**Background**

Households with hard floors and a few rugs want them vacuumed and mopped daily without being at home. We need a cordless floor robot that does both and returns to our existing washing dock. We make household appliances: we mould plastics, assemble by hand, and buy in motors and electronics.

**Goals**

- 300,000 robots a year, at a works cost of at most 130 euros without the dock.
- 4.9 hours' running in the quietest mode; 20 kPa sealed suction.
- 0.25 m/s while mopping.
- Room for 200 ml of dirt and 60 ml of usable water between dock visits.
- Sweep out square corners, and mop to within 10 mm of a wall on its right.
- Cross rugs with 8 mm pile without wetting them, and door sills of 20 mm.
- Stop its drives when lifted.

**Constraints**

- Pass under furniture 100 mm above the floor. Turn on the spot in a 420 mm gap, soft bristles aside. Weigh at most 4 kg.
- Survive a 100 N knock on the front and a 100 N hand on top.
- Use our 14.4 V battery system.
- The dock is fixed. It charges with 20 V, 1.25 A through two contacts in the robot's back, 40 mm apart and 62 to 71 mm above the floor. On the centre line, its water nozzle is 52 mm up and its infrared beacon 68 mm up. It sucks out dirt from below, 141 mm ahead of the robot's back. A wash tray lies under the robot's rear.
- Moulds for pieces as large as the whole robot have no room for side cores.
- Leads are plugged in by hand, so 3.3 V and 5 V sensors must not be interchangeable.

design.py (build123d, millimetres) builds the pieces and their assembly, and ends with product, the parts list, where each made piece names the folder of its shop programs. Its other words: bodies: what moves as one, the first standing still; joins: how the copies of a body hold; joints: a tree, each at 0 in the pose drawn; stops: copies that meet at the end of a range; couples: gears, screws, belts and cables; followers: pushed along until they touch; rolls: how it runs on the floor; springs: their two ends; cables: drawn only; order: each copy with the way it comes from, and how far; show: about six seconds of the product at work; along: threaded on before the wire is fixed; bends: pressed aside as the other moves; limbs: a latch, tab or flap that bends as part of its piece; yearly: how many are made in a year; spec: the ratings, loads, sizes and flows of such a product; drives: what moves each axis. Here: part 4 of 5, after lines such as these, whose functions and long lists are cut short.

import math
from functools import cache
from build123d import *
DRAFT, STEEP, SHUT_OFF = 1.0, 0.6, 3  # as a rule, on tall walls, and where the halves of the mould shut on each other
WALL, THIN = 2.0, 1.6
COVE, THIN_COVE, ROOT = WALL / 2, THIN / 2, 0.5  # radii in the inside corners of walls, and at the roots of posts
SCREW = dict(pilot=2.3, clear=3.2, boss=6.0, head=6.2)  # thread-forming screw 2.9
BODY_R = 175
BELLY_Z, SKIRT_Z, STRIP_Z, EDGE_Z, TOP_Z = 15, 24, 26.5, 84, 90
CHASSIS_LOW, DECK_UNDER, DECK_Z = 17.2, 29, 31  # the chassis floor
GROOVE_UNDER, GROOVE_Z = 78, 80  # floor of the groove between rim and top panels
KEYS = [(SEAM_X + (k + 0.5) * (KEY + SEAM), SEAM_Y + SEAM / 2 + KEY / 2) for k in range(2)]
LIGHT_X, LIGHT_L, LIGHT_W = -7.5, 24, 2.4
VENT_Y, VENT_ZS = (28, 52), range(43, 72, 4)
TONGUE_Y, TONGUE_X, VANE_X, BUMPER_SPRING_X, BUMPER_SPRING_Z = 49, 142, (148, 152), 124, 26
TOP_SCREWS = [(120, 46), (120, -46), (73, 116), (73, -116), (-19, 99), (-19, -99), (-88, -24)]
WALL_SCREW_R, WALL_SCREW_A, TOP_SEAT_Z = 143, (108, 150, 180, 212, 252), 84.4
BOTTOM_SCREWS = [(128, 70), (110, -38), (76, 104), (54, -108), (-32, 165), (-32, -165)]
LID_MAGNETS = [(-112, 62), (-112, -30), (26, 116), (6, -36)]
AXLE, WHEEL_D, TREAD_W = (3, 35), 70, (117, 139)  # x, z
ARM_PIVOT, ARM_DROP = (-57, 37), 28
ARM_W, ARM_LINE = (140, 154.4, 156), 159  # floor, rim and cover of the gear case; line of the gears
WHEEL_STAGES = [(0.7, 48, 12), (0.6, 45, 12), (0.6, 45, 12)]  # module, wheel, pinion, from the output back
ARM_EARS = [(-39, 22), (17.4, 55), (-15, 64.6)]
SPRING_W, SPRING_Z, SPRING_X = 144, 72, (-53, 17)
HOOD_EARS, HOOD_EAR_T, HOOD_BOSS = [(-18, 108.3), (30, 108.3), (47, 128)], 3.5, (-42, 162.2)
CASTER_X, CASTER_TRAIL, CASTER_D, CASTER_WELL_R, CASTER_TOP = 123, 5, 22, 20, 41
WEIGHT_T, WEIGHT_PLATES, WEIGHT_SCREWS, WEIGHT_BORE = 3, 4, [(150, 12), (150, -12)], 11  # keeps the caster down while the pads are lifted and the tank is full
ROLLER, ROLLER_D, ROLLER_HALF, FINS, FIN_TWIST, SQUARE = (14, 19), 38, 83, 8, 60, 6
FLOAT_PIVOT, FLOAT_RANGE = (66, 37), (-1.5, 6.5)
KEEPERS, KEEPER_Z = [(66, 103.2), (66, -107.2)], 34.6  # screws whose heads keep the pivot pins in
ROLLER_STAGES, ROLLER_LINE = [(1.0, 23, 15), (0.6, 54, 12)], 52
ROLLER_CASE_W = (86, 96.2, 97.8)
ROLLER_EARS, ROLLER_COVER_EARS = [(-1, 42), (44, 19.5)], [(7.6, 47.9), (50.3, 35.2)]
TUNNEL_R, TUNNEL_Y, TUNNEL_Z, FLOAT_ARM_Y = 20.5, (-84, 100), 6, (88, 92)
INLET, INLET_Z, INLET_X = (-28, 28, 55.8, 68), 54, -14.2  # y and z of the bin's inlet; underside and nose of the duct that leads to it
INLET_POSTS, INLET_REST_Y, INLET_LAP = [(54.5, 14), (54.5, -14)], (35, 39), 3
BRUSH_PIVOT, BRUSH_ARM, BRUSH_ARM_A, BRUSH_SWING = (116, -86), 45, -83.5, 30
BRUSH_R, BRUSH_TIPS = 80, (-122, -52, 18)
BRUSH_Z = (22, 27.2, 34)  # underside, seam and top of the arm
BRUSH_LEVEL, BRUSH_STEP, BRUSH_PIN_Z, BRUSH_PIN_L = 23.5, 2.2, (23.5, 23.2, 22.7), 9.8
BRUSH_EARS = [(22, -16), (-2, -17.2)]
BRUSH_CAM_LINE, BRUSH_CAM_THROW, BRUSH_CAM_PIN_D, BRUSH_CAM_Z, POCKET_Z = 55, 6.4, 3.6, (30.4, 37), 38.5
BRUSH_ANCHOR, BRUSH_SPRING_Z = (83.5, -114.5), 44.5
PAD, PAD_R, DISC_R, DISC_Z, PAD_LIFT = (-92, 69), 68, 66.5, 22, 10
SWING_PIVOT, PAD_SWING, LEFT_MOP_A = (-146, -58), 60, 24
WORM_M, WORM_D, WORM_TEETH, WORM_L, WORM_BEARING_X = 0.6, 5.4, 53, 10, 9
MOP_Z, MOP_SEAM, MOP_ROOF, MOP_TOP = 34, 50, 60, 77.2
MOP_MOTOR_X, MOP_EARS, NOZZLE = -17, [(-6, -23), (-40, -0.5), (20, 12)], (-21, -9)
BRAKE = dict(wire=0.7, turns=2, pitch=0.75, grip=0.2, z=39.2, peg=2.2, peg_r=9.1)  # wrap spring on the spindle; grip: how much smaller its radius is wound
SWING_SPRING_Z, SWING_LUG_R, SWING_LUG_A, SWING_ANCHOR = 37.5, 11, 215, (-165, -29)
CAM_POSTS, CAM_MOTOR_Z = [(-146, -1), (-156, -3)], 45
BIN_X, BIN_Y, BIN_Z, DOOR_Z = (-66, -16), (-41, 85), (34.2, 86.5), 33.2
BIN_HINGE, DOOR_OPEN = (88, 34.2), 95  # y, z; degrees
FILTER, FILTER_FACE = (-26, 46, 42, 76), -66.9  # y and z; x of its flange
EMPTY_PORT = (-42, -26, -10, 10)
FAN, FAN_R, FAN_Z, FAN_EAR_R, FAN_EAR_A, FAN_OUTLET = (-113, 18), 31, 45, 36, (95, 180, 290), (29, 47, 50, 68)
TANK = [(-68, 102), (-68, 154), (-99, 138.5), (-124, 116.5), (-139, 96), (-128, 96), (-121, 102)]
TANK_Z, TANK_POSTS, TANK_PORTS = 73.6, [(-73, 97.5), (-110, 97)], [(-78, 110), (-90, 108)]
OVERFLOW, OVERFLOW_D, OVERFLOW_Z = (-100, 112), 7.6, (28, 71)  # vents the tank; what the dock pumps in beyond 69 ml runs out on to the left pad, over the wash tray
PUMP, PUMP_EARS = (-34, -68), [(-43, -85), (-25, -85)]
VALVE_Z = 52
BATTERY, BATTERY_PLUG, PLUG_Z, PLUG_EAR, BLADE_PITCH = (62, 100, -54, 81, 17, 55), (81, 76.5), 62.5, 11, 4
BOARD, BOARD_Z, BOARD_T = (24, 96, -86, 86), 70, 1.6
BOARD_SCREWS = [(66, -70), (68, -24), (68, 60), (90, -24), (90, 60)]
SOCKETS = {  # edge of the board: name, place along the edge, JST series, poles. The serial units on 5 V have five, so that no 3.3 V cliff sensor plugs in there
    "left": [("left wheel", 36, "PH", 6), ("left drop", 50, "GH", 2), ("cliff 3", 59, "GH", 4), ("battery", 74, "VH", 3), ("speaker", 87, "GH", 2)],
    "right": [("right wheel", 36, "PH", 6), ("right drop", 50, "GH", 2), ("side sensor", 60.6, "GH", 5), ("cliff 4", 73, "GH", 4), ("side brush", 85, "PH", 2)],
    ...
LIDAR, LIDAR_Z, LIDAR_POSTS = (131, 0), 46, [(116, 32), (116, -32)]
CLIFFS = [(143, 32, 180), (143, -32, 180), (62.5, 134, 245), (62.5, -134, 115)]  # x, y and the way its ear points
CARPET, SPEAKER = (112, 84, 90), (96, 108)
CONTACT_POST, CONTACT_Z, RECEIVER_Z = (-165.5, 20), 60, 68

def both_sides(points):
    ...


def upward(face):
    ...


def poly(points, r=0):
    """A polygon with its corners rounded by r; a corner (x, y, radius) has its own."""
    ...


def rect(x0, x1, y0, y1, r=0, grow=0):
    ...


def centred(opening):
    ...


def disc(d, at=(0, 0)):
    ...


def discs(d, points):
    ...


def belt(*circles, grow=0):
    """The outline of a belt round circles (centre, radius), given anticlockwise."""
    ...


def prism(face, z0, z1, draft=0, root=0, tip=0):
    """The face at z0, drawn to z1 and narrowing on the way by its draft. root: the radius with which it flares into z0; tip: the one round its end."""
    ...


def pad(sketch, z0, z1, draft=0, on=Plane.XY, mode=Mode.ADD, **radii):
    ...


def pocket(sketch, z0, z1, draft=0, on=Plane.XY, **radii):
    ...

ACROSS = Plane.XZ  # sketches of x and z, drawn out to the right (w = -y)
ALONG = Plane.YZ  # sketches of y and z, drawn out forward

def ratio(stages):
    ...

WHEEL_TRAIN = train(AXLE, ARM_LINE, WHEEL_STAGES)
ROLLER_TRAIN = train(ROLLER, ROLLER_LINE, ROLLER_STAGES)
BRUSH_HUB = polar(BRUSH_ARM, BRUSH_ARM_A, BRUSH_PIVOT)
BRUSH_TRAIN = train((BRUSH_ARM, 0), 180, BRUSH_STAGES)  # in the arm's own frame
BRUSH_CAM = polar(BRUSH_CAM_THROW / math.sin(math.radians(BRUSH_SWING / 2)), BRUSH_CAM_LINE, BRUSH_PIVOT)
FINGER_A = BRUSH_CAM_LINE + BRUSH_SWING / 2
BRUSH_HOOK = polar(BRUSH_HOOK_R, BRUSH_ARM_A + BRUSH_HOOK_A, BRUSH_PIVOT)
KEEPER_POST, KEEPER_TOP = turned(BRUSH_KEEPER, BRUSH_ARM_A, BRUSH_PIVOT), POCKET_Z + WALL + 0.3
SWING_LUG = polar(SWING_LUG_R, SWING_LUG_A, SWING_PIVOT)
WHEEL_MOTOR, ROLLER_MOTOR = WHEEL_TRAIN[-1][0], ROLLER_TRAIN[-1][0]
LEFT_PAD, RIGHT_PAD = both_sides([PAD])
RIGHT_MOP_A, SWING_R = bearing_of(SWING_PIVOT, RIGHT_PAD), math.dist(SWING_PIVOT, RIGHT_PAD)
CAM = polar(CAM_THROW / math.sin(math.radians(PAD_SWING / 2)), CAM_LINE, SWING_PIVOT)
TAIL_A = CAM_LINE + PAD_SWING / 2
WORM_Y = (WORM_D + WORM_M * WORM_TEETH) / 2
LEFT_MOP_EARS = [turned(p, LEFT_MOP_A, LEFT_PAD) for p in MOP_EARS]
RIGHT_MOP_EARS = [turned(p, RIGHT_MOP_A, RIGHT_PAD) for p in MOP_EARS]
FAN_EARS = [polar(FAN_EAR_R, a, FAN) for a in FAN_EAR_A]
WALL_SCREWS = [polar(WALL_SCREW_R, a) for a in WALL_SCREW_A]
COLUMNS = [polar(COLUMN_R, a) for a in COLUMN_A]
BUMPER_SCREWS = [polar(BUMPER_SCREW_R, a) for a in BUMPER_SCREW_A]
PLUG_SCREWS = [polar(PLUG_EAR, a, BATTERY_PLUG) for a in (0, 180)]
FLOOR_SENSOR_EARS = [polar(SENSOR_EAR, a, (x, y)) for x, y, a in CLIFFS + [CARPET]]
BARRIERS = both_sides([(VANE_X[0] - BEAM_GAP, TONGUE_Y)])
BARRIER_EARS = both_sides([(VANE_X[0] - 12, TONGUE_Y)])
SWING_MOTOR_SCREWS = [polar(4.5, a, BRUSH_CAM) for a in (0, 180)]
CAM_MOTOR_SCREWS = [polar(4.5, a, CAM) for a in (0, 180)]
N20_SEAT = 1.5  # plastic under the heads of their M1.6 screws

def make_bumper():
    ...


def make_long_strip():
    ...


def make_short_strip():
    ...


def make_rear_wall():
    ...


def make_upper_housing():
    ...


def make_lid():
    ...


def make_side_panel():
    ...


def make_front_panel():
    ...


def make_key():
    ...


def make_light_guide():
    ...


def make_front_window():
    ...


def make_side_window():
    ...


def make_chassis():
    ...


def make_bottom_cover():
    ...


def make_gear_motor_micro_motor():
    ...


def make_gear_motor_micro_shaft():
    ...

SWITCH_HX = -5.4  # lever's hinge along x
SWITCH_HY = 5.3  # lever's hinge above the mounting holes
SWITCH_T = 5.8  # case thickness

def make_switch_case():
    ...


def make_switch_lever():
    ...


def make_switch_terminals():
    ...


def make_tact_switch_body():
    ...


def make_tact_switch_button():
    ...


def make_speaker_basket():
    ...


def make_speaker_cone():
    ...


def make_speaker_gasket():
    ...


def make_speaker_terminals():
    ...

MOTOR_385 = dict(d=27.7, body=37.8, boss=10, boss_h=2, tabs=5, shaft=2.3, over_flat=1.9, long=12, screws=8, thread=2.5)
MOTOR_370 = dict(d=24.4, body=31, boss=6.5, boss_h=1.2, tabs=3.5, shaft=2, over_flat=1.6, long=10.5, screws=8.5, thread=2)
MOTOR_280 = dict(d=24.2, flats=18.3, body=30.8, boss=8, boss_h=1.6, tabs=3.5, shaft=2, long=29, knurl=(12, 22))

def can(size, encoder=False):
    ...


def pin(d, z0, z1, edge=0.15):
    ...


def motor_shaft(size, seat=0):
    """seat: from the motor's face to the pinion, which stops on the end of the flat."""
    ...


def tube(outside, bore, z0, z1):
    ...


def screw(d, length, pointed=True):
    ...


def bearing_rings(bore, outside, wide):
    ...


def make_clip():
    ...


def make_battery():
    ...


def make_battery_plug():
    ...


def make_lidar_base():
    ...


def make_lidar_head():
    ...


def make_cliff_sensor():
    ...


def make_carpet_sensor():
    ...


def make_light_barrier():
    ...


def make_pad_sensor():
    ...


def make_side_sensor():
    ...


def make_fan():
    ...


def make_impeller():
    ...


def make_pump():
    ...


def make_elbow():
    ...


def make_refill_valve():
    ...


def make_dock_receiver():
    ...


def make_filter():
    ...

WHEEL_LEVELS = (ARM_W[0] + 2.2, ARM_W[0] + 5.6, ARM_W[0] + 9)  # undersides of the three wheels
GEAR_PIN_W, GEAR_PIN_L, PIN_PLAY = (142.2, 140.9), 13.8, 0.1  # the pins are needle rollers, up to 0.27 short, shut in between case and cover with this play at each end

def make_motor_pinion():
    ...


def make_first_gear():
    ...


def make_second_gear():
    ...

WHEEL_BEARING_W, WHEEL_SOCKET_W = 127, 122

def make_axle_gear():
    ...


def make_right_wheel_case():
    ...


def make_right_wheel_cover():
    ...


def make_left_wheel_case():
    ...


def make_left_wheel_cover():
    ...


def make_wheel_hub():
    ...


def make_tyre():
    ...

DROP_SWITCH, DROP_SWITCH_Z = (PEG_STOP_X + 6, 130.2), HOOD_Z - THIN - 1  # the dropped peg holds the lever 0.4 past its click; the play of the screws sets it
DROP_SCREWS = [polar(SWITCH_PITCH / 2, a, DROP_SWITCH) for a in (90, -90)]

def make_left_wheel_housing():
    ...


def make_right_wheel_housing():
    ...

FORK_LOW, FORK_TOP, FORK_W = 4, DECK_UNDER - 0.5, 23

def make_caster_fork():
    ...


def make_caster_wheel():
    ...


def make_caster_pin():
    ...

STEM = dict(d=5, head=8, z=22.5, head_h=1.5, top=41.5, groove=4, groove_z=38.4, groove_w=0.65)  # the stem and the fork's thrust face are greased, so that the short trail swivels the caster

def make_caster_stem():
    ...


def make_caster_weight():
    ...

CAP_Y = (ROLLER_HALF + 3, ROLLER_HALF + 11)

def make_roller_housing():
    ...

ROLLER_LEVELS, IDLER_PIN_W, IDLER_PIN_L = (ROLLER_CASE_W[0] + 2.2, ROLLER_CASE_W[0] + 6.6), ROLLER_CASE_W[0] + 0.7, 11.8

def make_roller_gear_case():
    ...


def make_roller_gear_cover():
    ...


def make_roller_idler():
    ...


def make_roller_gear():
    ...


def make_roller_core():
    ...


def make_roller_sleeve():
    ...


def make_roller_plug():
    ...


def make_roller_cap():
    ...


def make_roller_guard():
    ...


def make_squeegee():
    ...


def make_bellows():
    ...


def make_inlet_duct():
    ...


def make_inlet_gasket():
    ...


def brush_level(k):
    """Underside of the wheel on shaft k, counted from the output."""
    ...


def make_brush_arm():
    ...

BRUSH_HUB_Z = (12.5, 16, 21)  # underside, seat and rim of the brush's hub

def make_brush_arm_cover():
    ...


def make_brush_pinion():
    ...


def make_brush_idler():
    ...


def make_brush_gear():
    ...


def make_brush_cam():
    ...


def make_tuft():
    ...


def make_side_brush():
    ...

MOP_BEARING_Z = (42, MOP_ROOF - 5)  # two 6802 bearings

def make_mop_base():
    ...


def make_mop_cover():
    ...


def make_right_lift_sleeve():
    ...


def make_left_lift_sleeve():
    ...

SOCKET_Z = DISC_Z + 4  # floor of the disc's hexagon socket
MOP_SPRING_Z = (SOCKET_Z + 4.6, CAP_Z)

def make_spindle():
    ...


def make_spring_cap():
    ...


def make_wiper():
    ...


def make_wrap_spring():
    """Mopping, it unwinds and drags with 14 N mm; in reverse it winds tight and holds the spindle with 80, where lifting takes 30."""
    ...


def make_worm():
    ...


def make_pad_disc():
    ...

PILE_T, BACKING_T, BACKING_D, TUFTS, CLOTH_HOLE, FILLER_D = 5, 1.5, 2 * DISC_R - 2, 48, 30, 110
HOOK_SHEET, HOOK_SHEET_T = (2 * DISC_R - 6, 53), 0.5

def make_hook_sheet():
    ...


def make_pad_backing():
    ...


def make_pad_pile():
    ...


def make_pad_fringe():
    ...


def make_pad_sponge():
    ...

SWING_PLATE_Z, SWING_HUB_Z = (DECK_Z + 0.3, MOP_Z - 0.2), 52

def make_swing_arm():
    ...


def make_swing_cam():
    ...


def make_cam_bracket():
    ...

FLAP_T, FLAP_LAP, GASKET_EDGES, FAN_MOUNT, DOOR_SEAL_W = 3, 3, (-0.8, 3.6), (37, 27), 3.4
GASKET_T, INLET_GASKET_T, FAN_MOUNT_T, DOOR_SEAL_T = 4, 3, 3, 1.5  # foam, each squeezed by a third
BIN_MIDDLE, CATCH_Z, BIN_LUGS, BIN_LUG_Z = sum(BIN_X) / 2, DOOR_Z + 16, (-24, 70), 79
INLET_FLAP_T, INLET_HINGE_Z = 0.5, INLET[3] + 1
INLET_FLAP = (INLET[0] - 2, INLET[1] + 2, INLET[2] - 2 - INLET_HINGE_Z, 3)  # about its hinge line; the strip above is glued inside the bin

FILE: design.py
@cache
def make_bin():
    (x0, x1), (y0, y1), (z0, z1) = BIN_X, BIN_Y, BIN_Z
    grip = [rect(x, x + 13, 2, 42, 3) for x in (BIN_MIDDLE - 9.5, BIN_MIDDLE + 5.5)]
    with BuildPart() as part:
        pad(rect(x0, x1, y0, y1, 3), z0, z1, 0.5, tip=THIN_COVE + THIN)
        for x in (BIN_MIDDLE - 15, BIN_MIDDLE + 12):  # hinge lugs
            pad(belt((BIN_HINGE, 2.8), ((y1 - 1, BIN_HINGE[1] + 3), 2.81)), x, x + 3, on=ALONG)
        pad(poly([(y0 + 1, CATCH_Z), (y0 - 1.1, CATCH_Z), (y0 - 1.1, CATCH_Z - 0.5), (y0 + 0.2, CATCH_Z - 3.5), (y0 + 1, CATCH_Z - 3.5)]), BIN_MIDDLE - 6, BIN_MIDDLE + 6, on=ALONG)
        lug = [(x1 - 1, BIN_LUG_Z), (x1 - 0.3, BIN_LUG_Z), (x1 + 0.55, BIN_LUG_Z + 3), (x1 + 0.5, z1), (x1 - 3.5, z1)]  # bears on the well, against the gasket
        for y in BIN_LUGS:
            pad(poly(lug), -y - 1.5, -y + 1.5, on=ACROSS)
        pocket(rect(x0, x1, y0, y1, 1.5, grow=-THIN), z0, z1 - THIN, 0.5, tip=THIN_COVE)
        pocket(rect(x0, x1, y0, y1 + 0.2), z0 - 4, z0)
        pad(rect(BIN_MIDDLE - 9.5, BIN_MIDDLE + 18.5, 2, 42, 4, grow=THIN), z1 - THIN, z1 - 14, 1, root=THIN_COVE, tip=THIN_COVE + THIN)  # finger recesses, with the grip between them
        pocket(grip, z1, z1 - 14 + THIN, 1, tip=THIN_COVE)
        pocket(rect(*FILTER, 2, grow=0.1), x0 - 1, x0 + 3, on=ALONG)
        pocket(rect(*INLET, 2), x1 + 1, x1 - 2.5, on=ALONG)
        pocket(disc(2.04, BIN_HINGE), x0, x1, on=ALONG)
    return part.part


def door_latch():
    """The latch of the bin's door, and the window under its barb."""
    y0, low = BIN_Y[0], DOOR_Z - WALL
    section = [(-2.95, DOOR_Z), (-2.6, CATCH_Z + 5), (-1.5, CATCH_Z + 5), (-0.05, CATCH_Z + 0.6), (-0.05, CATCH_Z), (-1.3, CATCH_Z), (-1.3, DOOR_Z)]
    taper = prism(rect(BIN_MIDDLE - 6.8, BIN_MIDDLE + 6.8, y0 - 6, y0 + 1), low, CATCH_Z + 6, SHUT_OFF)
    latch = prism(poly(section).translate((y0, 0, 0)), BIN_MIDDLE - 8, BIN_MIDDLE + 8).moved(Location(ALONG))
    return latch & taper, prism(rect(BIN_MIDDLE - 8, BIN_MIDDLE + 8, y0 - 1.5, y0 + 2), low, CATCH_Z, STEEP) & taper

@cache
def make_bin_door():
    (x0, x1), (y0, y1), top = BIN_X, BIN_Y, DOOR_Z
    low = top - WALL
    with BuildPart() as door:
        pad(rect(x0, x1, y0, y1, 3), low, top)
        chamfer(door.edges().group_by(Axis.Z)[0], 1.3)  # leads it past the gaskets
        pad([disc(5.6, BIN_HINGE), rect(y1 - 2, BIN_HINGE[0], low, top), rect(BIN_HINGE[0] - 2.8, BIN_HINGE[0], low, BIN_HINGE[1])], BIN_MIDDLE - 11.7, BIN_MIDDLE + 11.7, on=ALONG)
        pad(rect(0, 2.8, 0, 2.8).translate((*BIN_HINGE, 0)), BIN_MIDDLE - 11.7, BIN_MIDDLE + 11.7, on=ALONG)  # this heel stops it
        pocket(disc(2.2, BIN_HINGE), x0, x1, on=ALONG)
        pad(rect(BIN_MIDDLE - 9, BIN_MIDDLE + 9, y0 - 3, y0 + 2), low, top)
        latch, window = door_latch()
        add(latch)
        add(window, mode=Mode.SUBTRACT)
        pocket(rect(*EMPTY_PORT, 2), low, top)
    return door.part


@cache
def make_door_seal():
    with BuildPart() as seal:
        pad(rect(*BIN_X, *BIN_Y, 3), 0, DOOR_SEAL_T)
        pocket(rect(*BIN_X, *BIN_Y, 1.5, grow=-DOOR_SEAL_W), 0, DOOR_SEAL_T)
    return seal.part


@cache
def make_emptying_flap():
    with BuildPart() as flap:
        pad(rect(*EMPTY_PORT, 2, grow=FLAP_LAP), 0, FLAP_T)
    return flap.part


@cache
def make_inlet_flap():
    with BuildPart() as flap:
        pad(rect(*INLET_FLAP, 2), 0, INLET_FLAP_T)
    return flap.part


DUCT_X, DUCT_LOW = (-80, FILTER_FACE - 2.4), FAN_Z - 2


@cache
def make_fan_duct():
    y0, y1, z0, z1 = FILTER

    def rooms(grow):
        return rect(DUCT_X[0] + THIN, DUCT_X[1] - THIN, y0 - 2, y1 + 2, 2.2 if grow else 1.3, grow), belt((FAN, 17.4), ((-89, FAN[1]), 17.41), grow=grow)

    with BuildPart() as duct:
        pad(rooms(THIN)[0], DECK_Z, z1 + 4, 0.5)
        pad(rooms(THIN)[1], DECK_Z, DUCT_LOW, STEEP)
        behind = duct.edges().filter_by_position(Axis.X, DUCT_X[0] - 0.01, DUCT_X[0] + 0.2).filter_by_position(Axis.Y, FAN[1] - 20, FAN[1] + 20)
        fillet(behind.filter_by_position(Axis.Z, DECK_Z + 1, DUCT_LOW + 1), THIN_COVE)
        pocket(rooms(0)[0], DECK_Z, z1 + 4 - THIN, 0.5, tip=THIN_COVE)
        pocket(rooms(0)[1], DECK_Z, DUCT_LOW - THIN, STEEP, tip=THIN_COVE)
        pocket(disc(27, FAN), DECK_Z, DUCT_LOW)
        pocket(rect(*FILTER, 2), DUCT_X[1] + 1, DUCT_X[1] - 2.6, on=ALONG)
    return duct.part


@cache
def make_bin_gasket():
    with BuildPart() as gasket:
        pad(rect(*centred(FILTER), 3, grow=GASKET_EDGES[1]), 0, GASKET_T)
        pocket(rect(*centred(FILTER), 2, grow=GASKET_EDGES[0]), 0, GASKET_T)
    return gasket.part


@cache
def make_fan_mount():
    return tube(*FAN_MOUNT, 0, FAN_MOUNT_T)


EXHAUST_X = FAN[0] - 32


@cache
def make_exhaust():
    room = (VENT_Y[0] - 1, VENT_Y[1] + 1, VENT_ZS[0] - 3, VENT_ZS[-1] + 3)
    with BuildPart() as exhaust:  # spreads the air over the vents
        pad(rect(*room, 3, grow=1.5), EXHAUST_X, -175, on=ALONG)
        pocket(rect(*room, 1.5), EXHAUST_X - WALL, -175, on=ALONG)
        pocket(rect(*FAN_OUTLET, grow=-0.2), EXHAUST_X, -175, on=ALONG)  # stretched over the fan's outlet
        pad(disc(2 * BODY_R - 4.6), DECK_Z, GROOVE_Z, mode=Mode.INTERSECT)
    return exhaust.part


def tank_outline(grow=0):
    face = poly(TANK, 3)
    return upward(Face(face.outer_wire().offset_2d(grow))) if grow else face


@cache
def make_tank():
    with BuildPart() as tank:
        pad(tank_outline(), TANK_Z, DECK_Z, 0.5)
        pocket(tank_outline(-1.4), TANK_Z, DECK_Z + 1.4, 0.5)
        for end in OVERFLOW_Z:  # standpipe
            pad(disc(OVERFLOW_D, OVERFLOW), DECK_Z, end, 0.5)
        pocket(disc(OVERFLOW_D - 2.8, OVERFLOW), *OVERFLOW_Z, 0.5)
    return tank.part


@cache
def make_tank_lid():
    top = TANK_Z + THIN
    with BuildPart() as lid:
        pad([tank_outline()] + [belt((at, 3.6), ((at[0], at[1] + 8), 3.61)) for at in TANK_POSTS], TANK_Z, top)
        pad(tank_outline(-1.5), TANK_Z, TANK_Z - 1.5)  # locates it for welding
        pocket(tank_outline(-2.7), TANK_Z - 1.5, TANK_Z)
        pad(disc(7, TANK_PORTS[0]), TANK_Z, DECK_Z + 3, STEEP)  # dip tube
        pad(disc(7, TANK_PORTS[1]), TANK_Z, TANK_Z - 2)
        pocket(discs(4, TANK_PORTS), top, top - 3.6)
        pocket(disc(3.9, TANK_PORTS[0]), top - 3.6, DECK_Z + 3, STEEP)
        pocket(discs(SCREW["clear"], TANK_POSTS), TANK_Z, top)
    return lid.part


CONTACT = dict(t=0.5, wide=8, foot=3.5, reach=5, high=12, bend=0.5)


@cache
def make_contact():
    t, reach, r = CONTACT["t"], CONTACT["reach"], CONTACT["bend"]
    with BuildPart() as contact:
        pad(poly([(CONTACT["foot"], 0), (CONTACT["foot"], t), (t - reach, t), (t - reach, CONTACT["high"]), (-reach, CONTACT["high"]), (-reach, 0)]), -CONTACT["wide"] / 2, CONTACT["wide"] / 2, on=ACROSS)
        for x, z, radius in ((t - reach, t, r), (-reach, 0, r + t)):
            fillet(contact.edges().filter_by(Axis.Y).sort_by_distance((x, 0, z))[0], radius)
        pocket(disc(SCREW["clear"]), 0, t)
    return contact.part


def sockets():
    """By name: the middle of its mouth, the way it faces, its series and its poles."""
    x0, x1, y0, y1 = BOARD
    return {name: (*{"left": ((u, y1), 90), "right": ((u, y0), 270), "front": ((x1, u), 0), "rear": ((x0, u), 180)}[edge], series, poles) for edge, row in SOCKETS.items() for name, u, series, poles in row}


def board_outline():
    x0, x1, y0, y1 = BOARD
    return [(x0, y0), (x1, y0), (x1, y1), (x0, y1), (x0, 5), (LIGHT_X - 3.5, 5), (LIGHT_X - 3.5, -5), (x0, -5)]


@cache
def make_main_board():
    with BuildPart() as board:
        pad(poly(board_outline(), 2), 0, BOARD_T)
        pocket(discs(SCREW["clear"], BOARD_SCREWS), 0, BOARD_T)
    return board.part


# ---------------------------------------------------------------- places
SIDES = {"left": 1, "right": -1}
UNDER = Rot(180, 0, 0)


def spot(at, z, turn=0):
    return Pos(at[0], at[1], z) * Rot(0, 0, turn)


def across(at, w, side, turn=0):
    """On an axis along y through x, z; the piece's z points outward."""
    return Location(ACROSS) * spot(at, -side * w, turn) * (UNDER if side > 0 else Rot(0, 0, 0))


def along(at, x):
    return Location(ALONG) * spot(at, x)


def between(a, b):
    return Location(Plane(a, z_dir=Vector(b) - Vector(a)))


def on(place, *point):
    return (place * Pos(*point)).position


def xwz(at, w, side):
    return [at[0], side * w, at[1]]


BRUSH = spot(BRUSH_PIVOT, 0, BRUSH_ARM_A)
MOPS = [spot(LEFT_PAD, 0, LEFT_MOP_A), spot(RIGHT_PAD, 0, RIGHT_MOP_A)]
INLET_FLAP_PLACE = Pos(BIN_X[1] - THIN, 0, BIN_Z[0]) * Rot(0, -0.5, 0) * along((0, INLET_HINGE_Z - BIN_Z[0]), -INLET_FLAP_T)
WORM_AXIS = Location(Plane((0, WORM_Y, MOP_SEAM), x_dir=(0, -1, 0), z_dir=(1, 0, 0)))
MOP_MOTOR = WORM_AXIS * Pos(0, 0, MOP_MOTOR_X)
CASTER_AXLE = (CASTER_X - CASTER_TRAIL, CASTER_D / 2)
DROP_SWITCHES = [Location(Plane((DROP_SWITCH[0], s * DROP_SWITCH[1], DROP_SWITCH_Z - (s > 0) * SWITCH_T), x_dir=(0, s, 0), z_dir=(0, 0, s))) for s in SIDES.values()]
MOTORS = [across(WHEEL_MOTOR, ARM_W[0], s, ARM_LINE) for s in SIDES.values()]
BRUSH_MOTOR = BRUSH * Pos(0, 0, BRUSH_Z[2]) * UNDER
ROLLER_MOTOR_PLACE = across(ROLLER_MOTOR, ROLLER_CASE_W[0], -1, ROLLER_LINE)
GEAR_MOTORS = [spot(BRUSH_CAM, POCKET_Z + WALL) * UNDER, spot(CAM, CAM_MOTOR_Z) * UNDER]
GEAR_MOTOR_SHAFTS = [spot(BRUSH_CAM, POCKET_Z + WALL, FINGER_A + 180) * UNDER, spot(CAM, CAM_MOTOR_Z, TAIL_A + 180) * UNDER]

WHEEL_SPRINGS = [[xwz((x, SPRING_Z), SPRING_W, s) for x in SPRING_X] for s in SIDES.values()]
BUMPER_SPRINGS = [[[x, y, BUMPER_SPRING_Z] for x in (BUMPER_SPRING_X, TONGUE_X)] for _, y in BARRIERS]
MOP_SPRINGS = [[[*at, z] for z in MOP_SPRING_Z] for at in (LEFT_PAD, RIGHT_PAD)]
SWING_SPRING = [[*at, SWING_SPRING_Z] for at in (SWING_LUG, SWING_ANCHOR)]
BRUSH_SPRING = [[*at, BRUSH_SPRING_Z] for at in (BRUSH_HOOK, BRUSH_ANCHOR)]
COILS = {  # wire, outside, active coils, free length, ends, and where it sits
    "Wheel spring": (0.75, 6.8, 34, 37, "hooks", WHEEL_SPRINGS[0]),  # 14 N: 8 at the tyre, so that the arm stays on its stop while the pads bear on the floor
    "Bumper spring": (0.4, 5, 12, 26, "closed", BUMPER_SPRINGS[0]),
    "Mop spring": (0.5, 5.4, 40, 75, "closed", MOP_SPRINGS[0]),
    "Swing spring": (0.5, 4.6, 24, 19.5, "hooks", SWING_SPRING),
    "Brush spring": (0.6, 5, 33, 28, "hooks", BRUSH_SPRING),  # the arm gives way to 2 N on its head
}


def make_spring(name):
    wire, outside, _, _, _, ends = COILS[name]
    return tube(outside, outside - 2 * wire, 0, math.dist(*ends))


SCREWS = {  # by size, then by what they fasten
    "Screw": {
        **{f"{name} wheel housing": [spot((x, s * y), DECK_Z + HOOD_EAR_T) for x, y in HOOD_EARS] for name, s in SIDES.items()},
        "housing bosses": [spot(at, DECK_UNDER) * UNDER for at in both_sides([HOOD_BOSS])],
        "keepers": [spot(at, KEEPER_Z) for at in KEEPERS],
        **{f"{name} wheel": [across(AXLE, WHEEL_SOCKET_W - WALL, s) * UNDER] for name, s in SIDES.items()},
        "roller case": [across(at, ROLLER_CASE_W[0] + 2.4, -1) for at in ROLLER_EARS],
        "top": [spot(at, TOP_SEAT_Z) for at in TOP_SCREWS],
        "bottom": [spot(at, DECK_UNDER - WALL) * UNDER for at in BOTTOM_SCREWS],
        "sensors": [spot(at, DECK_Z + THIN) for at in FLOOR_SENSOR_EARS] + [spot(at, DECK_Z + 8.6) for at in BARRIER_EARS],
        "board": [spot(at, BOARD_Z + BOARD_T) for at in BOARD_SCREWS],
        "lidar": [spot(at, LIDAR_Z + 2) for at in LIDAR_POSTS],
        "fan": [spot(at, FAN_Z + 2) for at in FAN_EARS],
        "tank": [spot(at, TANK_Z + THIN) for at in TANK_POSTS],
        "pump": [spot(at, DECK_Z + 9) for at in PUMP_EARS],
        "cam": [spot(at, CAM_MOTOR_Z) for at in CAM_POSTS],
        "contacts": [spot(at, CONTACT_Z + CONTACT["t"]) for at in both_sides([CONTACT_POST])],
        "swing": [spot(SWING_PIVOT, SWING_HUB_Z + 1)],
        "brush keeper": [spot(KEEPER_POST, KEEPER_TOP + 0.8)],
        "inlet duct": [spot(at, INLET_Z + 1.8) for at in INLET_POSTS],
    },
    "Long screw": {f"{name} mop": [spot(at, MOP_SEAM + WALL) for at in ears] for name, ears in zip(SIDES, (LEFT_MOP_EARS, RIGHT_MOP_EARS))},
    "Weight screw": {"weight": [spot(at, DECK_Z + WEIGHT_PLATES * WEIGHT_T) for at in WEIGHT_SCREWS]},
    "Small screw": {
        "strips": [spot(at, STRIP_Z - 1) * UNDER for at in BUMPER_SCREWS],
        **{f"{name} wheel cover": [across(at, ARM_W[1] - 0.5, s) for at in ARM_EARS] for name, s in SIDES.items()},
        "roller cover": [across(at, ROLLER_CASE_W[1] - 0.5, -1) for at in ROLLER_COVER_EARS],
        "brush arm": [BRUSH * spot(at, BRUSH_Z[1] - 1.2) * UNDER for at in BRUSH_EARS],
        "brush": [spot(BRUSH_HUB, BRUSH_HUB_Z[1] - 1.5) * UNDER],
        "rear wall": [spot(at, TOP_SEAT_Z) for at in WALL_SCREWS],
        "columns": [spot(at, DECK_UNDER) * UNDER for at in COLUMNS],
        "battery plug": [spot(at, PLUG_Z + THIN) for at in PLUG_SCREWS],
    },
    "Switch screw": {f"{name} switch": [spot((x, s * y), DROP_SWITCH_Z - SWITCH_T) * UNDER for x, y in DROP_SCREWS] for name, s in SIDES.items()},
    "Motor screw": {f"{name} motor": [place * Pos(0, s * MOTOR_385["screws"], THIN) for s in (1, -1)] for name, place in zip((*SIDES, "roller"), MOTORS + [ROLLER_MOTOR_PLACE])},
    "Brush motor screw": {"brush motor": [BRUSH * Pos(0, s * MOTOR_370["screws"], BRUSH_Z[2] - 1.2) * UNDER for s in (1, -1)]},
    "Gear motor screw": {"brush swing motor": [spot(at, POCKET_Z + WALL - N20_SEAT) * UNDER for at in SWING_MOTOR_SCREWS], "cam motor": [spot(at, CAM_MOTOR_Z - N20_SEAT) * UNDER for at in CAM_MOTOR_SCREWS]},
}


def every(size, part):
    return [place * part for places in SCREWS[size].values() for place in places]


def screws(what):
    """The copies that fasten it."""
    size = next(size for size, groups in SCREWS.items() if what in groups)
    owners = [name for name, places in SCREWS[size].items() for _ in places]
    return [f"{size}-{k + 1}" for k, name in enumerate(owners) if name == what]


def copies(name, *numbers):
    return [f"{name}-{k}" for k in numbers]


def each(places, part):
    return [place * part for place in places]


if __name__ == "__main__":
    wheel_bearing, mop_bearing, roller_bearing, worm_bearing = bearing_rings(8, 16, 5), bearing_rings(15, 24, 5), bearing_rings(4, 9, 4), bearing_rings(2, 6, 3)
    sides = list(SIDES.values())
    mop_bearings = [mop * Pos(0, 0, z) for mop in MOPS for z in MOP_BEARING_Z]
    worm_bearings = [mop * WORM_AXIS * Pos(0, 0, WORM_BEARING_X) for mop in MOPS]
    roller_axis, idle_bearing = across(ROLLER, 0, -1), across(ROLLER, -CAP_Y[0] - 4.5, -1)
    flat, caster, speaker = Pos(0, 0, 0), Pos(CASTER_X, 0, 0), spot(SPEAKER, DECK_Z + 1) * UNDER
    magnets = [spot(at, z) for z in (84, 80.8) for at in LID_MAGNETS] + [mop * Pos(0, 0, z) for z in (SOCKET_Z, SOCKET_Z - 3) for mop in MOPS]
    assembly = Compound(children=[
        flat * make_chassis(),  # Chassis-1
        flat * make_bottom_cover(),  # Bottom cover-1
        flat * make_upper_housing(),  # Upper housing-1
        flat * make_rear_wall(),  # Rear wall-1
        flat * make_bumper(),  # Bumper-1
        flat * make_long_strip(),  # Long strip-1
        flat * make_short_strip(),  # Short strip-1
        *each([between(*ends) for ends in BUMPER_SPRINGS], make_spring("Bumper spring")),  # Bumper spring
        flat * make_lid(),  # Lid-1
        flat * make_side_panel(),  # Side panel-1
        flat * make_front_panel(),  # Front panel-1
        *each([spot(at, 0) for at in KEYS], make_key()),  # Key
        Pos(LIGHT_X, 0, 0) * make_light_guide(),  # Light guide-1
        flat * make_front_window(),  # Front window-1
        flat * make_side_window(),  # Side window-1
        *each(magnets, pin(6, 0, 3)),  # Magnet
        Location(ACROSS) * make_left_wheel_case(),  # Left wheel case-1
        Location(ACROSS) * make_right_wheel_case(),  # Right wheel case-1
        Location(ACROSS) * make_left_wheel_cover(),  # Left wheel cover-1
        Location(ACROSS) * make_right_wheel_cover(),  # Right wheel cover-1
        flat * make_left_wheel_housing(),  # Left wheel housing-1
        flat * make_right_wheel_housing(),  # Right wheel housing-1
        *each(MOTORS, can(MOTOR_385, encoder=True)),  # Wheel motor
        *each([across(WHEEL_MOTOR, ARM_W[0], s, WHEEL_TRAIN[3][1]) for s in sides], motor_shaft(MOTOR_385, WHEEL_LEVELS[0] - ARM_W[0])),  # Wheel motor shaft
        *each([across(WHEEL_MOTOR, WHEEL_LEVELS[0], s, WHEEL_TRAIN[3][1]) for s in sides] + [across(ROLLER_MOTOR, ROLLER_LEVELS[1], -1, ROLLER_TRAIN[2][1])], make_motor_pinion()),  # Motor pinion
        *each([across(WHEEL_TRAIN[2][0], WHEEL_LEVELS[0], s, WHEEL_TRAIN[2][1]) for s in sides], make_first_gear()),  # First gear
        *each([across(WHEEL_TRAIN[1][0], WHEEL_LEVELS[1], s, WHEEL_TRAIN[1][1]) for s in sides], make_second_gear()),  # Second gear
        *each([across(AXLE, 0, s) for s in sides], make_axle_gear()),  # Axle gear
        *each([across(at, w, s) for s in sides for (at, _), w in zip(WHEEL_TRAIN[1:], GEAR_PIN_W)], pin(2, 0, GEAR_PIN_L)),  # Gear pin
        *each([across(AXLE, WHEEL_BEARING_W, s) for s in sides], wheel_bearing[0]),  # Wheel bearing inner ring
        *each([across(AXLE, WHEEL_BEARING_W, s) for s in sides], wheel_bearing[1]),  # Wheel bearing outer ring
        *each([across(AXLE, 0, s) for s in sides], make_wheel_hub()),  # Wheel hub
        *each([across(AXLE, 0, s) for s in sides], make_tyre()),  # Tyre
        *each([across(ARM_PIVOT, 110, s) for s in sides], pin(4, 0, 50)),  # Arm pin
        *each([between(*ends) for ends in WHEEL_SPRINGS], make_spring("Wheel spring")),  # Wheel spring
        *each(DROP_SWITCHES, make_switch_case()),  # Drop switch
        *each(DROP_SWITCHES, make_switch_lever()),  # Drop switch lever
        *each(DROP_SWITCHES, make_switch_terminals()),  # Drop switch terminals
        caster * make_caster_fork(),  # Caster fork-1
        caster * make_caster_stem(),  # Caster stem-1
        Pos(CASTER_X, 0, STEM["groove_z"] + STEM["groove_w"] / 2) * make_clip(),  # Caster clip-1
        across(CASTER_AXLE, 0, -1) * make_caster_wheel(),  # Caster wheel-1
        across(CASTER_AXLE, 0.1 - FORK_W / 2, -1) * make_caster_pin(),  # Caster pin-1
        *each([Pos(0, 0, DECK_Z + k * WEIGHT_T) for k in range(WEIGHT_PLATES)], make_caster_weight()),  # Caster weight
        flat * make_roller_housing(),  # Roller housing-1
        Location(ACROSS) * make_roller_gear_case(),  # Roller gear case-1
        Location(ACROSS) * make_roller_gear_cover(),  # Roller gear cover-1
        ROLLER_MOTOR_PLACE * can(MOTOR_385),  # Roller motor-1
        across(ROLLER_MOTOR, ROLLER_CASE_W[0], -1, ROLLER_TRAIN[2][1]) * motor_shaft(MOTOR_385, ROLLER_LEVELS[1] - ROLLER_CASE_W[0]),  # Roller motor shaft-1
        across(ROLLER_TRAIN[1][0], ROLLER_LEVELS[1] + 3, -1, ROLLER_TRAIN[1][1]) * UNDER * make_roller_idler(),  # Roller idler-1
        across(ROLLER_TRAIN[1][0], IDLER_PIN_W, -1) * pin(2, 0, IDLER_PIN_L),  # Idler pin-1
        roller_axis * make_roller_gear(),  # Roller gear-1
        *each([across(FLOAT_PIVOT, FLOAT_ARM_Y[0] - 4, 1), across(FLOAT_PIVOT, ROLLER_CASE_W[0] + 2, -1)], pin(4, 0, 16)),  # Float pin
        roller_axis * make_roller_core(),  # Roller core-1
        roller_axis * make_roller_sleeve(),  # Roller sleeve-1
        roller_axis * make_roller_plug(),  # Roller plug-1
        idle_bearing * roller_bearing[0],  # Roller bearing inner ring-1
        idle_bearing * roller_bearing[1],  # Roller bearing outer ring-1
        roller_axis * make_roller_cap(),  # Roller cap-1
        flat * make_roller_guard(),  # Roller guard-1
        flat * make_squeegee(),  # Squeegee-1
        flat * make_bellows(),  # Bellows-1
        flat * make_inlet_duct(),  # Inlet duct-1
        along((0, sum(INLET[2:]) / 2), INLET_X + 0.2 - INLET_GASKET_T) * make_inlet_gasket(),  # Inlet gasket-1
        BRUSH * make_brush_arm(),  # Brush arm-1
        BRUSH * make_brush_arm_cover(),  # Brush arm cover-1
        BRUSH_MOTOR * can(MOTOR_370),  # Brush motor-1
        BRUSH * spot((0, 0), BRUSH_Z[2], BRUSH_TRAIN[4][1]) * UNDER * motor_shaft(MOTOR_370, BRUSH_Z[2] - BRUSH_LEVEL - 3),  # Brush motor shaft-1
        BRUSH * spot((0, 0), BRUSH_LEVEL + 3, BRUSH_TRAIN[4][1]) * UNDER * make_brush_pinion(),  # Brush pinion-1
        *each([BRUSH * spot(BRUSH_TRAIN[k][0], brush_level(k), BRUSH_TRAIN[k][1]) for k in (1, 2, 3)], make_brush_idler()),  # Brush idler
        *each([BRUSH * spot(at, z) for (at, _), z in zip(BRUSH_TRAIN[1:], BRUSH_PIN_Z)], pin(1.5, 0, BRUSH_PIN_L)),  # Brush pin
        BRUSH * Pos(BRUSH_ARM, 0, 0) * make_brush_gear(),  # Brush gear-1
        spot(BRUSH_HUB, 0) * make_side_brush(),  # Side brush-1
        *each([spot(BRUSH_HUB, 0, a) for a in BRUSH_TIPS], make_tuft()),  # Tuft
        GEAR_MOTORS[0] * make_gear_motor_micro_motor(),  # Swing motor-1
        GEAR_MOTOR_SHAFTS[0] * make_gear_motor_micro_shaft(),  # Swing motor shaft-1
        spot(BRUSH_CAM, 0, FINGER_A + 90) * make_brush_cam(),  # Brush cam-1
        between(*BRUSH_SPRING) * make_spring("Brush spring"),  # Brush spring-1
        *each(MOPS, make_mop_base()),  # Mop base
        *each(MOPS, make_mop_cover()),  # Mop cover
        *each([mop * MOP_MOTOR for mop in MOPS], can(MOTOR_280)),  # Mop motor
        *each([mop * MOP_MOTOR for mop in MOPS], motor_shaft(MOTOR_280)),  # Mop motor shaft
        *each([mop * WORM_AXIS for mop in MOPS], make_worm()),  # Worm
        MOPS[0] * make_left_lift_sleeve(),  # Left lift sleeve-1
        MOPS[1] * make_right_lift_sleeve(),  # Right lift sleeve-1
        *each(mop_bearings, mop_bearing[0]),  # Mop bearing inner ring
        *each(mop_bearings, mop_bearing[1]),  # Mop bearing outer ring
        *each(worm_bearings, worm_bearing[0]),  # Worm bearing inner ring
        *each(worm_bearings, worm_bearing[1]),  # Worm bearing outer ring
        *each([mop * Pos(0, 0, MOP_Z + THIN) for mop in MOPS], make_wiper()),  # Wiper
        *each([MOPS[0] * Pos(0, 0, BRAKE["z"]), MOPS[1] * Pos(0, 0, BRAKE["z"]) * UNDER], make_wrap_spring()),  # Wrap spring
        *each(MOPS, make_spindle()),  # Spindle
        *each([between(*ends) for ends in MOP_SPRINGS], make_spring("Mop spring")),  # Mop spring
        *each(MOPS, make_spring_cap()),  # Spring cap
        *each(MOPS, make_pad_sensor()),  # Pad sensor
        *each(MOPS, make_pad_disc()),  # Pad disc
        *each([mop * Pos(0, 0, DISC_Z - HOOK_SHEET_T) for mop in MOPS], make_hook_sheet()),  # Hook sheet
        *each([mop * Pos(0, 0, PAD_LIFT + 2 * PILE_T) for mop in MOPS], make_pad_backing()),  # Pad backing
        *each([mop * spot((0, 0), PAD_LIFT + PILE_T, 180 / TUFTS) for mop in MOPS], make_pad_fringe()),  # Pad fringe
        *each([mop * Pos(0, 0, PAD_LIFT + PILE_T) for mop in MOPS], make_pad_sponge()),  # Pad sponge
        *each([mop * Pos(0, 0, PAD_LIFT) for mop in MOPS], make_pad_pile()),  # Pad pile
        flat * make_swing_arm(),  # Swing arm-1
        *each([spot(SWING_PIVOT, SWING_HUB_Z + 0.2), spot(KEEPER_POST, KEEPER_TOP)], tube(9, 3.2, 0, 0.8)),  # Swing washer
        between(*SWING_SPRING) * make_spring("Swing spring"),  # Swing spring-1
        spot(CAM, 0, TAIL_A + 90) * make_swing_cam(),  # Swing cam-1
        flat * make_cam_bracket(),  # Cam bracket-1
        GEAR_MOTORS[1] * make_gear_motor_micro_motor(),  # Cam motor-1
        GEAR_MOTOR_SHAFTS[1] * make_gear_motor_micro_shaft(),  # Cam motor shaft-1
        flat * make_bin(),  # Bin-1
        flat * make_bin_door(),  # Bin door-1
        along(BIN_HINGE, BIN_MIDDLE - 15) * pin(2, 0, 30),  # Bin pin-1
        Pos(0, 0, DOOR_Z) * make_door_seal(),  # Door seal-1
        Pos(0, 0, DOOR_Z - WALL - FLAP_T) * make_emptying_flap(),  # Emptying flap-1
        INLET_FLAP_PLACE * make_inlet_flap(),  # Inlet flap-1
        flat * make_filter(),  # Filter-1
        flat * make_fan_duct(),  # Fan duct-1
        along((sum(FILTER[:2]) / 2, sum(FILTER[2:]) / 2), DUCT_X[1] - 0.25) * make_bin_gasket(),  # Bin gasket-1
        spot(FAN, DUCT_LOW) * make_fan_mount(),  # Fan mount-1
        spot(FAN, FAN_Z) * make_fan(),  # Fan-1
        spot(FAN, FAN_Z) * make_impeller(),  # Impeller-1
        flat * make_exhaust(),  # Exhaust-1
        flat * make_tank(),  # Tank-1
        flat * make_tank_lid(),  # Tank lid-1
        *each([spot(at, TANK_Z + THIN) for at in TANK_PORTS], make_elbow()),  # Elbow
        spot(PUMP, DECK_Z) * make_pump(),  # Pump-1

        along((0, VALVE_Z), -BODY_R - 0.1) * make_refill_valve(),  # Refill valve-1
        flat * make_battery(),  # Battery-1
        spot(BATTERY_PLUG, 0) * make_battery_plug(),  # Battery plug-1
        Pos(0, 0, BOARD_Z) * make_main_board(),  # Main board-1
        *each([spot(at, BOARD_Z + BOARD_T) for at in KEYS], make_tact_switch_body()),  # Key switch
        *each([spot(at, BOARD_Z + BOARD_T) for at in KEYS], make_tact_switch_button()),  # Key switch plunger
        *each([spot(at, CONTACT_Z) for at in both_sides([CONTACT_POST])], make_contact()),  # Contact
        along((0, RECEIVER_Z), -BODY_R + 0.1) * make_dock_receiver(),  # Dock receiver-1
        spot(LIDAR, LIDAR_Z) * make_lidar_base(),  # Lidar base-1
        spot(LIDAR, LIDAR_Z) * make_lidar_head(),  # Lidar head-1
        flat * make_side_sensor(),  # Side sensor-1
        *each([spot((x, y), DECK_Z, a) for x, y, a in CLIFFS], make_cliff_sensor()),  # Cliff sensor
        spot(CARPET, DECK_Z, CARPET[2]) * make_carpet_sensor(),  # Carpet sensor-1
        *each([spot(at, DECK_Z) for at in BARRIERS], make_light_barrier()),  # Light barrier
        speaker * make_speaker_basket(),  # Speaker-1
        speaker * make_speaker_cone(),  # Speaker cone-1
        speaker * make_speaker_gasket(),  # Speaker gasket-1
        speaker * make_speaker_terminals(),  # Speaker terminals-1
        *every("Screw", screw(2.9, 9.5)),  # Screw
        *every("Long screw", screw(2.9, 13)),  # Long screw
        *every("Weight screw", screw(2.9, 19)),  # Weight screw
        *every("Small screw", screw(2.2, 6.5)),  # Small screw
        *every("Switch screw", screw(1.6, 9.5)),  # Switch screw
        *every("Motor screw", screw(2.5, 4, pointed=False)),  # Motor screw
        *every("Brush motor screw", screw(2, 4, pointed=False)),  # Brush motor screw
        *every("Gear motor screw", screw(1.6, 3, pointed=False)),  # Gear motor screw
    ])


# ---------------------------------------------------------------- the product
WHITE, GREY, BLACK, GREEN, DARK = "#e4e4e2 plastic", "#a9acae plastic", "#1c1c1c plastic", "#3c9a35 plastic", "#0c0c0e plastic"
IVORY, ACETAL, NYLON = "#efeadb plastic", "acetal (POM)", "PA6"
X, Y, Z = [1, 0, 0], [0, 1, 0], [0, 0, 1]
DOWN = [0, 0, -1]


def made(material, finish, *names, **more):
    return {name: {"folder": name.lower().replace(" ", "_"), "material": material, "finish": finish, **more} for name in names}


def unit(title, finish, grams, material="ABS", **more):
    return {"bought": title, "material": material, "finish": finish, "grams": grams, **more}


def tapped(d, pitch, points, deep):
    return [{"male": False, "d": d, "pitch": pitch, "from": [x, y, 0], "to": [x, y, -deep]} for x, y in points]


def motor(name, title, grams, shaft_grams, threads=()):
    return {name: unit(title, "zinc steel", grams, "steel", **({"threads": threads} if threads else {})), f"{name} shaft": unit(title, "steel", shaft_grams, "steel")}


def bearing(name, size):
    return {f"{name} {ring} ring": {"bought": f"BEARING {size}"} for ring in ("inner", "outer")}


THREADS_385, THREADS_N20 = tapped(2.5, 0.45, both_sides([(0, MOTOR_385["screws"])]), 3), tapped(1.6, 0.35, [(-4.5, 0), (4.5, 0)], 1.5)
FAN_NAME, LIDAR_NAME = "brushless suction fan motor 14.4 V 70 W, 20 kPa, with driver", "lidar scanner 5 V 1.5 W with brushless motor"
DROP_NAME, KEY_NAME = "subminiature microswitch with lever, 13 x 6, 3 A, PCB", "tactile switch 6 x 6 x 5, surface mount, 1.6 N"
SPEAKER_NAME, WORM_BEARING_NAME = "small loudspeaker 28 x 5, 8 ohm, 0.5 W", "ball bearing 692ZZ, 2 x 6 x 3"
PIECES = {
    **made("ABS", WHITE, "Chassis", "Bottom cover", "Upper housing", "Rear wall", "Bumper", "Long strip", "Short strip", "Side panel", "Front panel", "Key"),
    **made("ABS", WHITE, "Left wheel housing", "Right wheel housing", "Roller housing", "Brush arm", "Pad disc", "Swing arm"),
    **made("ABS", "#d8d8d8 plastic", "Lid"),
    **made("PC", "clear", "Light guide", "Bin", "Bin door"),
    **made("PC", DARK, "Front window", "Side window"),
    **made("PC-ABS", BLACK, "Left wheel case", "Right wheel case", "Left wheel cover", "Right wheel cover"),
    **made(ACETAL, GREY, "Roller gear case", "Roller gear cover"),
    **made(ACETAL, WHITE, "Brush arm cover"),
    **made("ABS", BLACK, "Wheel hub", "Fan duct", "Inlet duct"),
    **made("ABS", GREY, "Roller guard", "Cam bracket"),
    **made("ABS", "#1f6b47 plastic", "Roller core"),
    **made(ACETAL, "#1f6b47 plastic", "Roller plug", "Roller cap"),
    **made(ACETAL, IVORY, "First gear", "Axle gear", "Roller idler", "Brush idler", "Brush cam", "Swing cam", "Spindle", "Spring cap"),
    **made(NYLON, IVORY, "Motor pinion", "Second gear", "Roller gear", "Brush pinion", "Brush gear", "Left lift sleeve", "Right lift sleeve"),
    **made(NYLON, BLACK, "Caster fork"),
    **made(ACETAL, BLACK, "Caster wheel"),
    **made("PA6-GF30", WHITE, "Mop base", "Mop cover"),
    **made("PP", "#dfe6ea plastic", "Tank", "Tank lid"),
    **made("TPE", "black rubber", "Tyre", "Exhaust"),
    **made("TPE", "#1f6b47 plastic", "Roller sleeve"),
    **made("TPU", GREEN, "Side brush"),
    **made("rubber EPDM", "black rubber", "Bellows", "Emptying flap", "Inlet flap", "Squeegee"),
    **made("felt", "white felt", "Wiper"),
    **made("foam", "black foam", "Bin gasket", "Inlet gasket", "Door seal", "Fan mount", "Pad sponge"),
    **made("fabric", "#55585a fabric", "Hook sheet", "Pad backing", "Pad fringe", "Pad pile"),
    **made("brass C360", "brass", "Worm"),
    **made("brass C260", "nickel", "Contact"),
    **made("cold-heading steel C10C", "zinc steel", "Caster stem", "Caster pin"),
    **made("galvanised steel DX51D", "zinc steel", "Caster weight"),
    **made("spring steel", "steel", "Wheel spring", "Bumper spring"),
    **made("stainless steel 304", "stainless steel", "Mop spring", "Swing spring", "Brush spring", "Wrap spring"),
    **made("FR4", "green", "Main board"),
    **motor("Wheel motor", "brushed DC motor 385, 12 V 7 W, 9500 rpm, 8 mN m, flat on the shaft, with magnetic encoder", 79, 0.48, THREADS_385),
    **motor("Roller motor", "brushed DC motor 385, 12 V 7 W, 9500 rpm, 8 mN m, flat on the shaft", 76, 0.48, THREADS_385),
    **motor("Brush motor", "brushed DC motor 370, 12 V 2 W, 11000 rpm, 2 mN m, flat on the shaft", 50, 0.33, tapped(2, 0.4, both_sides([(0, MOTOR_370["screws"])]), 3)),
    **motor("Mop motor", "carbon-brush DC motor FK-280, 12 V 4 W, 9500 rpm, 5 mN m, long 2 mm shaft with a knurl", 45, 0.8),
    **motor("Swing motor", "micro metal gear motor N20, 12 V, 30 rpm, encoder", 10.5, 1.5, THREADS_N20),
    **motor("Cam motor", "micro metal gear motor N20, 12 V, 15 rpm, encoder", 10.5, 1.5, THREADS_N20),
    "Fan": unit(FAN_NAME, BLACK, 150, "PBT-GF30"), "Impeller": unit(FAN_NAME, GREY, 15, "PBT-GF30"),
    "Lidar base": unit(LIDAR_NAME, BLACK, 75), "Lidar head": unit(LIDAR_NAME, BLACK, 45),
    "Drop switch": unit(DROP_NAME, BLACK, 0.45, "pbt"), "Drop switch lever": unit(DROP_NAME, "stainless steel", 0.1, "stainless spring steel 301"),
    "Drop switch terminals": unit(DROP_NAME, "silver-plated", 0.066, "brass"),
    "Key switch": unit(KEY_NAME, BLACK, 0.25, "pa6"), "Key switch plunger": unit(KEY_NAME, GREY, 0.034, "pom"),
    "Battery": unit("lithium-ion battery pack 14.4 V 5000 mAh, with protection board and thermistor", "#2f6fb5 plastic", 400),
    "Battery plug": unit("battery connector with three blades, 15 A", BLACK, 2.5, "PA6"),
    "Pump": unit("two-channel peristaltic water pump 12 V 1.5 W", BLACK, 55),
    "Refill valve": unit("refill check valve for 4 mm water tube", GREY, 2),
    "Elbow": unit("barbed elbow for 4 mm water tube", IVORY, 0.3, "PP"),
    "Filter": unit("pleated filter cartridge 72 x 34 x 11, with mesh screen", "white paper", 9, "PP"),
    "Tuft": unit("tuft of 0.15 mm nylon bristles", "black plastic", 0.3, "PA6", flexible=True),
    "Side sensor": unit("line laser wall sensor 5 V 0.3 W", BLACK, 9),
    "Cliff sensor": unit("infrared cliff sensor 3.3 V 0.05 W", DARK, 4),
    "Carpet sensor": unit("ultrasonic carpet sensor 5 V 0.05 W", GREY, 5),
    "Light barrier": unit("slotted light barrier sensor 5 V 0.05 W", BLACK, 1.5),
    "Pad sensor": unit("reflective light sensor module 5 V 0.05 W", BLACK, 0.8),
    "Dock receiver": unit("infrared dock receiver sensor 5 V 0.01 W", DARK, 2),
    "Speaker": unit(SPEAKER_NAME, "zinc steel", 5.2, "zinc steel"), "Speaker cone": unit(SPEAKER_NAME, "black", 0.16, "paper or polyester film", flexible=True),
    "Speaker gasket": unit(SPEAKER_NAME, "grey", 0.08, "grey board"), "Speaker terminals": unit(SPEAKER_NAME, "green", 0.03, "epoxy board with solder pads"),
    **bearing("Wheel bearing", 688), **bearing("Mop bearing", 6802), **bearing("Roller bearing", 684),
    "Worm bearing inner ring": unit(WORM_BEARING_NAME, "steel", 0.12, "steel"), "Worm bearing outer ring": unit(WORM_BEARING_NAME, "steel", 0.26, "steel"),
    **{name: unit(f"needle roller pin DIN 5402 {d} x {length}, hardened", "steel", grams, "steel")
       for name, d, length, grams in (("Gear pin", 2, GEAR_PIN_L, 0.34), ("Idler pin", 2, IDLER_PIN_L, 0.29), ("Brush pin", 1.5, BRUSH_PIN_L, 0.14))},
    "Caster clip": unit("round-wire grip ring clip 5.4 x 0.5 for a castor stem", "steel", 0.02, "spring steel", flexible=True),
    **{name: {"bought": size} for name, size in {
        "Magnet": "MAGNET 6x3", "Arm pin": "ISO2338 4x50", "Float pin": "ISO2338 4x16", "Bin pin": "ISO2338 2x30", "Screw": "TAPPING 2.9x9.5",
        "Long screw": "TAPPING 2.9x13", "Weight screw": "TAPPING 2.9x19", "Small screw": "TAPPING 2.2x6.5", "Switch screw": "TAPPING 1.6x9.5",
        "Motor screw": "ISO7045 M2.5x4", "Brush motor screw": "ISO7045 M2x4", "Gear motor screw": "ISO7045 M1.6x3",  # these three come with a locking patch
    }.items()},
    "Swing washer": unit("large or penny washer ISO7093 M3, 9 x 0.8, zinc steel", "zinc steel", 0.35, "mild steel"),
}

BODIES, JOINS, JOINTS, STOPS, COUPLES, FOLLOWERS, SPRINGS, DRIVES, ORDER = {"chassis": ["Chassis-1"]}, [], [], [], [], [], [], [], []


def link(name, carrier, kind, at, axis, parts, **more):
    """A moving body and its joint, under one name."""
    BODIES[name] = parts
    JOINTS.append({"name": name, "type": kind, "on": carrier, "moves": name, "at": list(at), "axis": list(axis), **more})


def mesh(follows, drive, gear_ratio, follower, driver):
    COUPLES.append({"follows": follows, "drive": drive, "ratio": gear_ratio, "between": [follower, driver]})


def drive(joint, fixed, moving, rated, peak, rpm):
    """Torques after the gearing's losses; the peak is what the driver's current limit allows, the speed that without load."""
    DRIVES.append({"joint": joint, "by": [fixed, moving], "rated": rated, "peak": peak, "speed": round(6 * rpm)})


def join(how, base, *others):
    JOINS.extend([other, base, how] for other in others)


def put(parts, way=None, travel=100, **more):
    return {"put": [parts] if isinstance(parts, str) else parts, **({"from": way, "travel": travel} if way else {}), **more}


def rings(name, k):
    return [f"{name} inner ring-{k}", f"{name} outer ring-{k}"]


ORDER.append(put("Chassis-1"))

# caster
link("caster swivel", "chassis", "hinge", (CASTER_X, 0, FORK_TOP), Z, ["Caster fork-1", "Caster stem-1", "Caster pin-1"])
link("caster wheel", "caster swivel", "hinge", xwz(CASTER_AXLE, 0, 1), Y, ["Caster wheel-1"])
join("press", "Caster fork-1", "Caster stem-1", "Caster pin-1")
join("clamp", "Chassis-1", "Caster clip-1")
ORDER += [
    {"group": "caster", "steps": [put("Caster fork-1"), put("Caster stem-1", DOWN, 45), put("Caster wheel-1", DOWN, 30), put("Caster pin-1", Y, 30), put("Caster clip-1", [-1, 0, 0], 10)]},
    put("@caster", DOWN, 40),
    *(put(f"Caster weight-{k + 1}", Z) for k in range(WEIGHT_PLATES)), put(screws("weight"), Z),
    put(copies("Cliff sensor", 1, 2, 3, 4) + copies("Light barrier", 1, 2) + ["Carpet sensor-1"], Z), put(screws("sensors"), Z),
    put(["Speaker-1", "Speaker cone-1", "Speaker gasket-1", "Speaker terminals-1"], Z),
]
join("glue", "Chassis-1", "Speaker gasket-1")

# wheel modules
for k, (name, side) in enumerate(SIDES.items(), 1):
    case, cover, housing = (f"{name.title()} wheel {part}-1" for part in ("case", "cover", "housing"))
    arm, wheel, out, inward = f"{name} wheel arm", f"{name} wheel", [0, side, 0], [0, -side, 0]
    can_, shaft, small, first, second, last = (f"{piece}-{k}" for piece in ("Wheel motor", "Wheel motor shaft", "Motor pinion", "First gear", "Second gear", "Axle gear"))
    pins, (inner, outer) = copies("Gear pin", 2 * k - 1, 2 * k), rings("Wheel bearing", k)
    link(arm, "chassis", "hinge", xwz(ARM_PIVOT, 135, side), Y, [case, cover, can_, outer, *pins, *screws(f"{name} motor"), *screws(f"{name} wheel cover")], range=[0, ARM_DROP], lifted=True)
    link(wheel, arm, "hinge", xwz(AXLE, 130, side), Y, [last, inner, f"Wheel hub-{k}", f"Tyre-{k}", *screws(wheel)])
    driver, driver_gear = wheel, last
    for title, parts, (at, _), (_, big, little) in zip(("second gear", "first gear", "wheel rotor"), ([second], [first], [small, shaft]), WHEEL_TRAIN[1:], WHEEL_STAGES):
        link(f"{name} {title}", arm, "hinge", xwz(at, 146, side), Y, parts)
        mesh(f"{name} {title}", driver, -big / little, parts[0], driver_gear)
        driver, driver_gear = f"{name} {title}", parts[0]
    link(f"{name} drop switch", "chassis", "hinge", on(DROP_SWITCHES[k - 1], SWITCH_HX, SWITCH_HY, SWITCH_T / 2), [0, 0, -side], [f"Drop switch lever-{k}"], range=[0, 10.5])
    FOLLOWERS.append({"joint": f"{name} drop switch", "between": [f"Drop switch lever-{k}", case], "toward": -1})
    STOPS += [{"joint": arm, "at": end, "between": [case, housing]} for end in (0, ARM_DROP)]
    SPRINGS.append({"copy": f"Wheel spring-{k}", "from": [arm, WHEEL_SPRINGS[k - 1][0]], "to": ["chassis", WHEEL_SPRINGS[k - 1][1]]})  # its hooks go round the barbed lugs
    drive(wheel, can_, shaft, 0.33, 0.66, 9500 / ratio(WHEEL_STAGES))
    join("press", case, outer)
    join("press", shaft, small)
    join("press", last, inner)
    join("overmould", f"Wheel hub-{k}", f"Tyre-{k}")
    ORDER += [
        {"group": f"{name} motor", "steps": [put([can_, shaft]), put(small, out, 20)]},
        {"group": f"{name} tyred wheel", "steps": [put(f"Wheel hub-{k}"), put(f"Tyre-{k}", in_place="poured")]},  # injected over the hub
        {"group": arm, "steps": [
            put(case), put([inner, outer], inward, 20), put(pins, out, 30), put(f"@{name} motor", inward, 30), put(screws(f"{name} motor"), out, 30),
            put(first, out, 30), put(second, out, 30), put(last, out, 45), put(cover, out, 20), put(screws(f"{name} wheel cover"), out, 20),
            put(f"@{name} tyred wheel", inward, 40), put(screws(wheel), inward, 20)]},
        put(f"@{arm}", Z), put(f"Arm pin-{k}", out, 70),
        {"group": f"{name} housing", "steps": [put(housing), put([f"Drop switch{part}-{k}" for part in ("", " lever", " terminals")], DOWN, 60), put(screws(f"{name} switch"), DOWN, 60)]},
        put(f"@{name} housing", Z), put(screws(f"{name} wheel housing"), Z), put(f"Wheel spring-{k}", Z, 30),
    ]
ORDER.append(put(screws("housing bosses"), DOWN, 30))

# roller module
RIGHTWARD = [0, -1, 0]
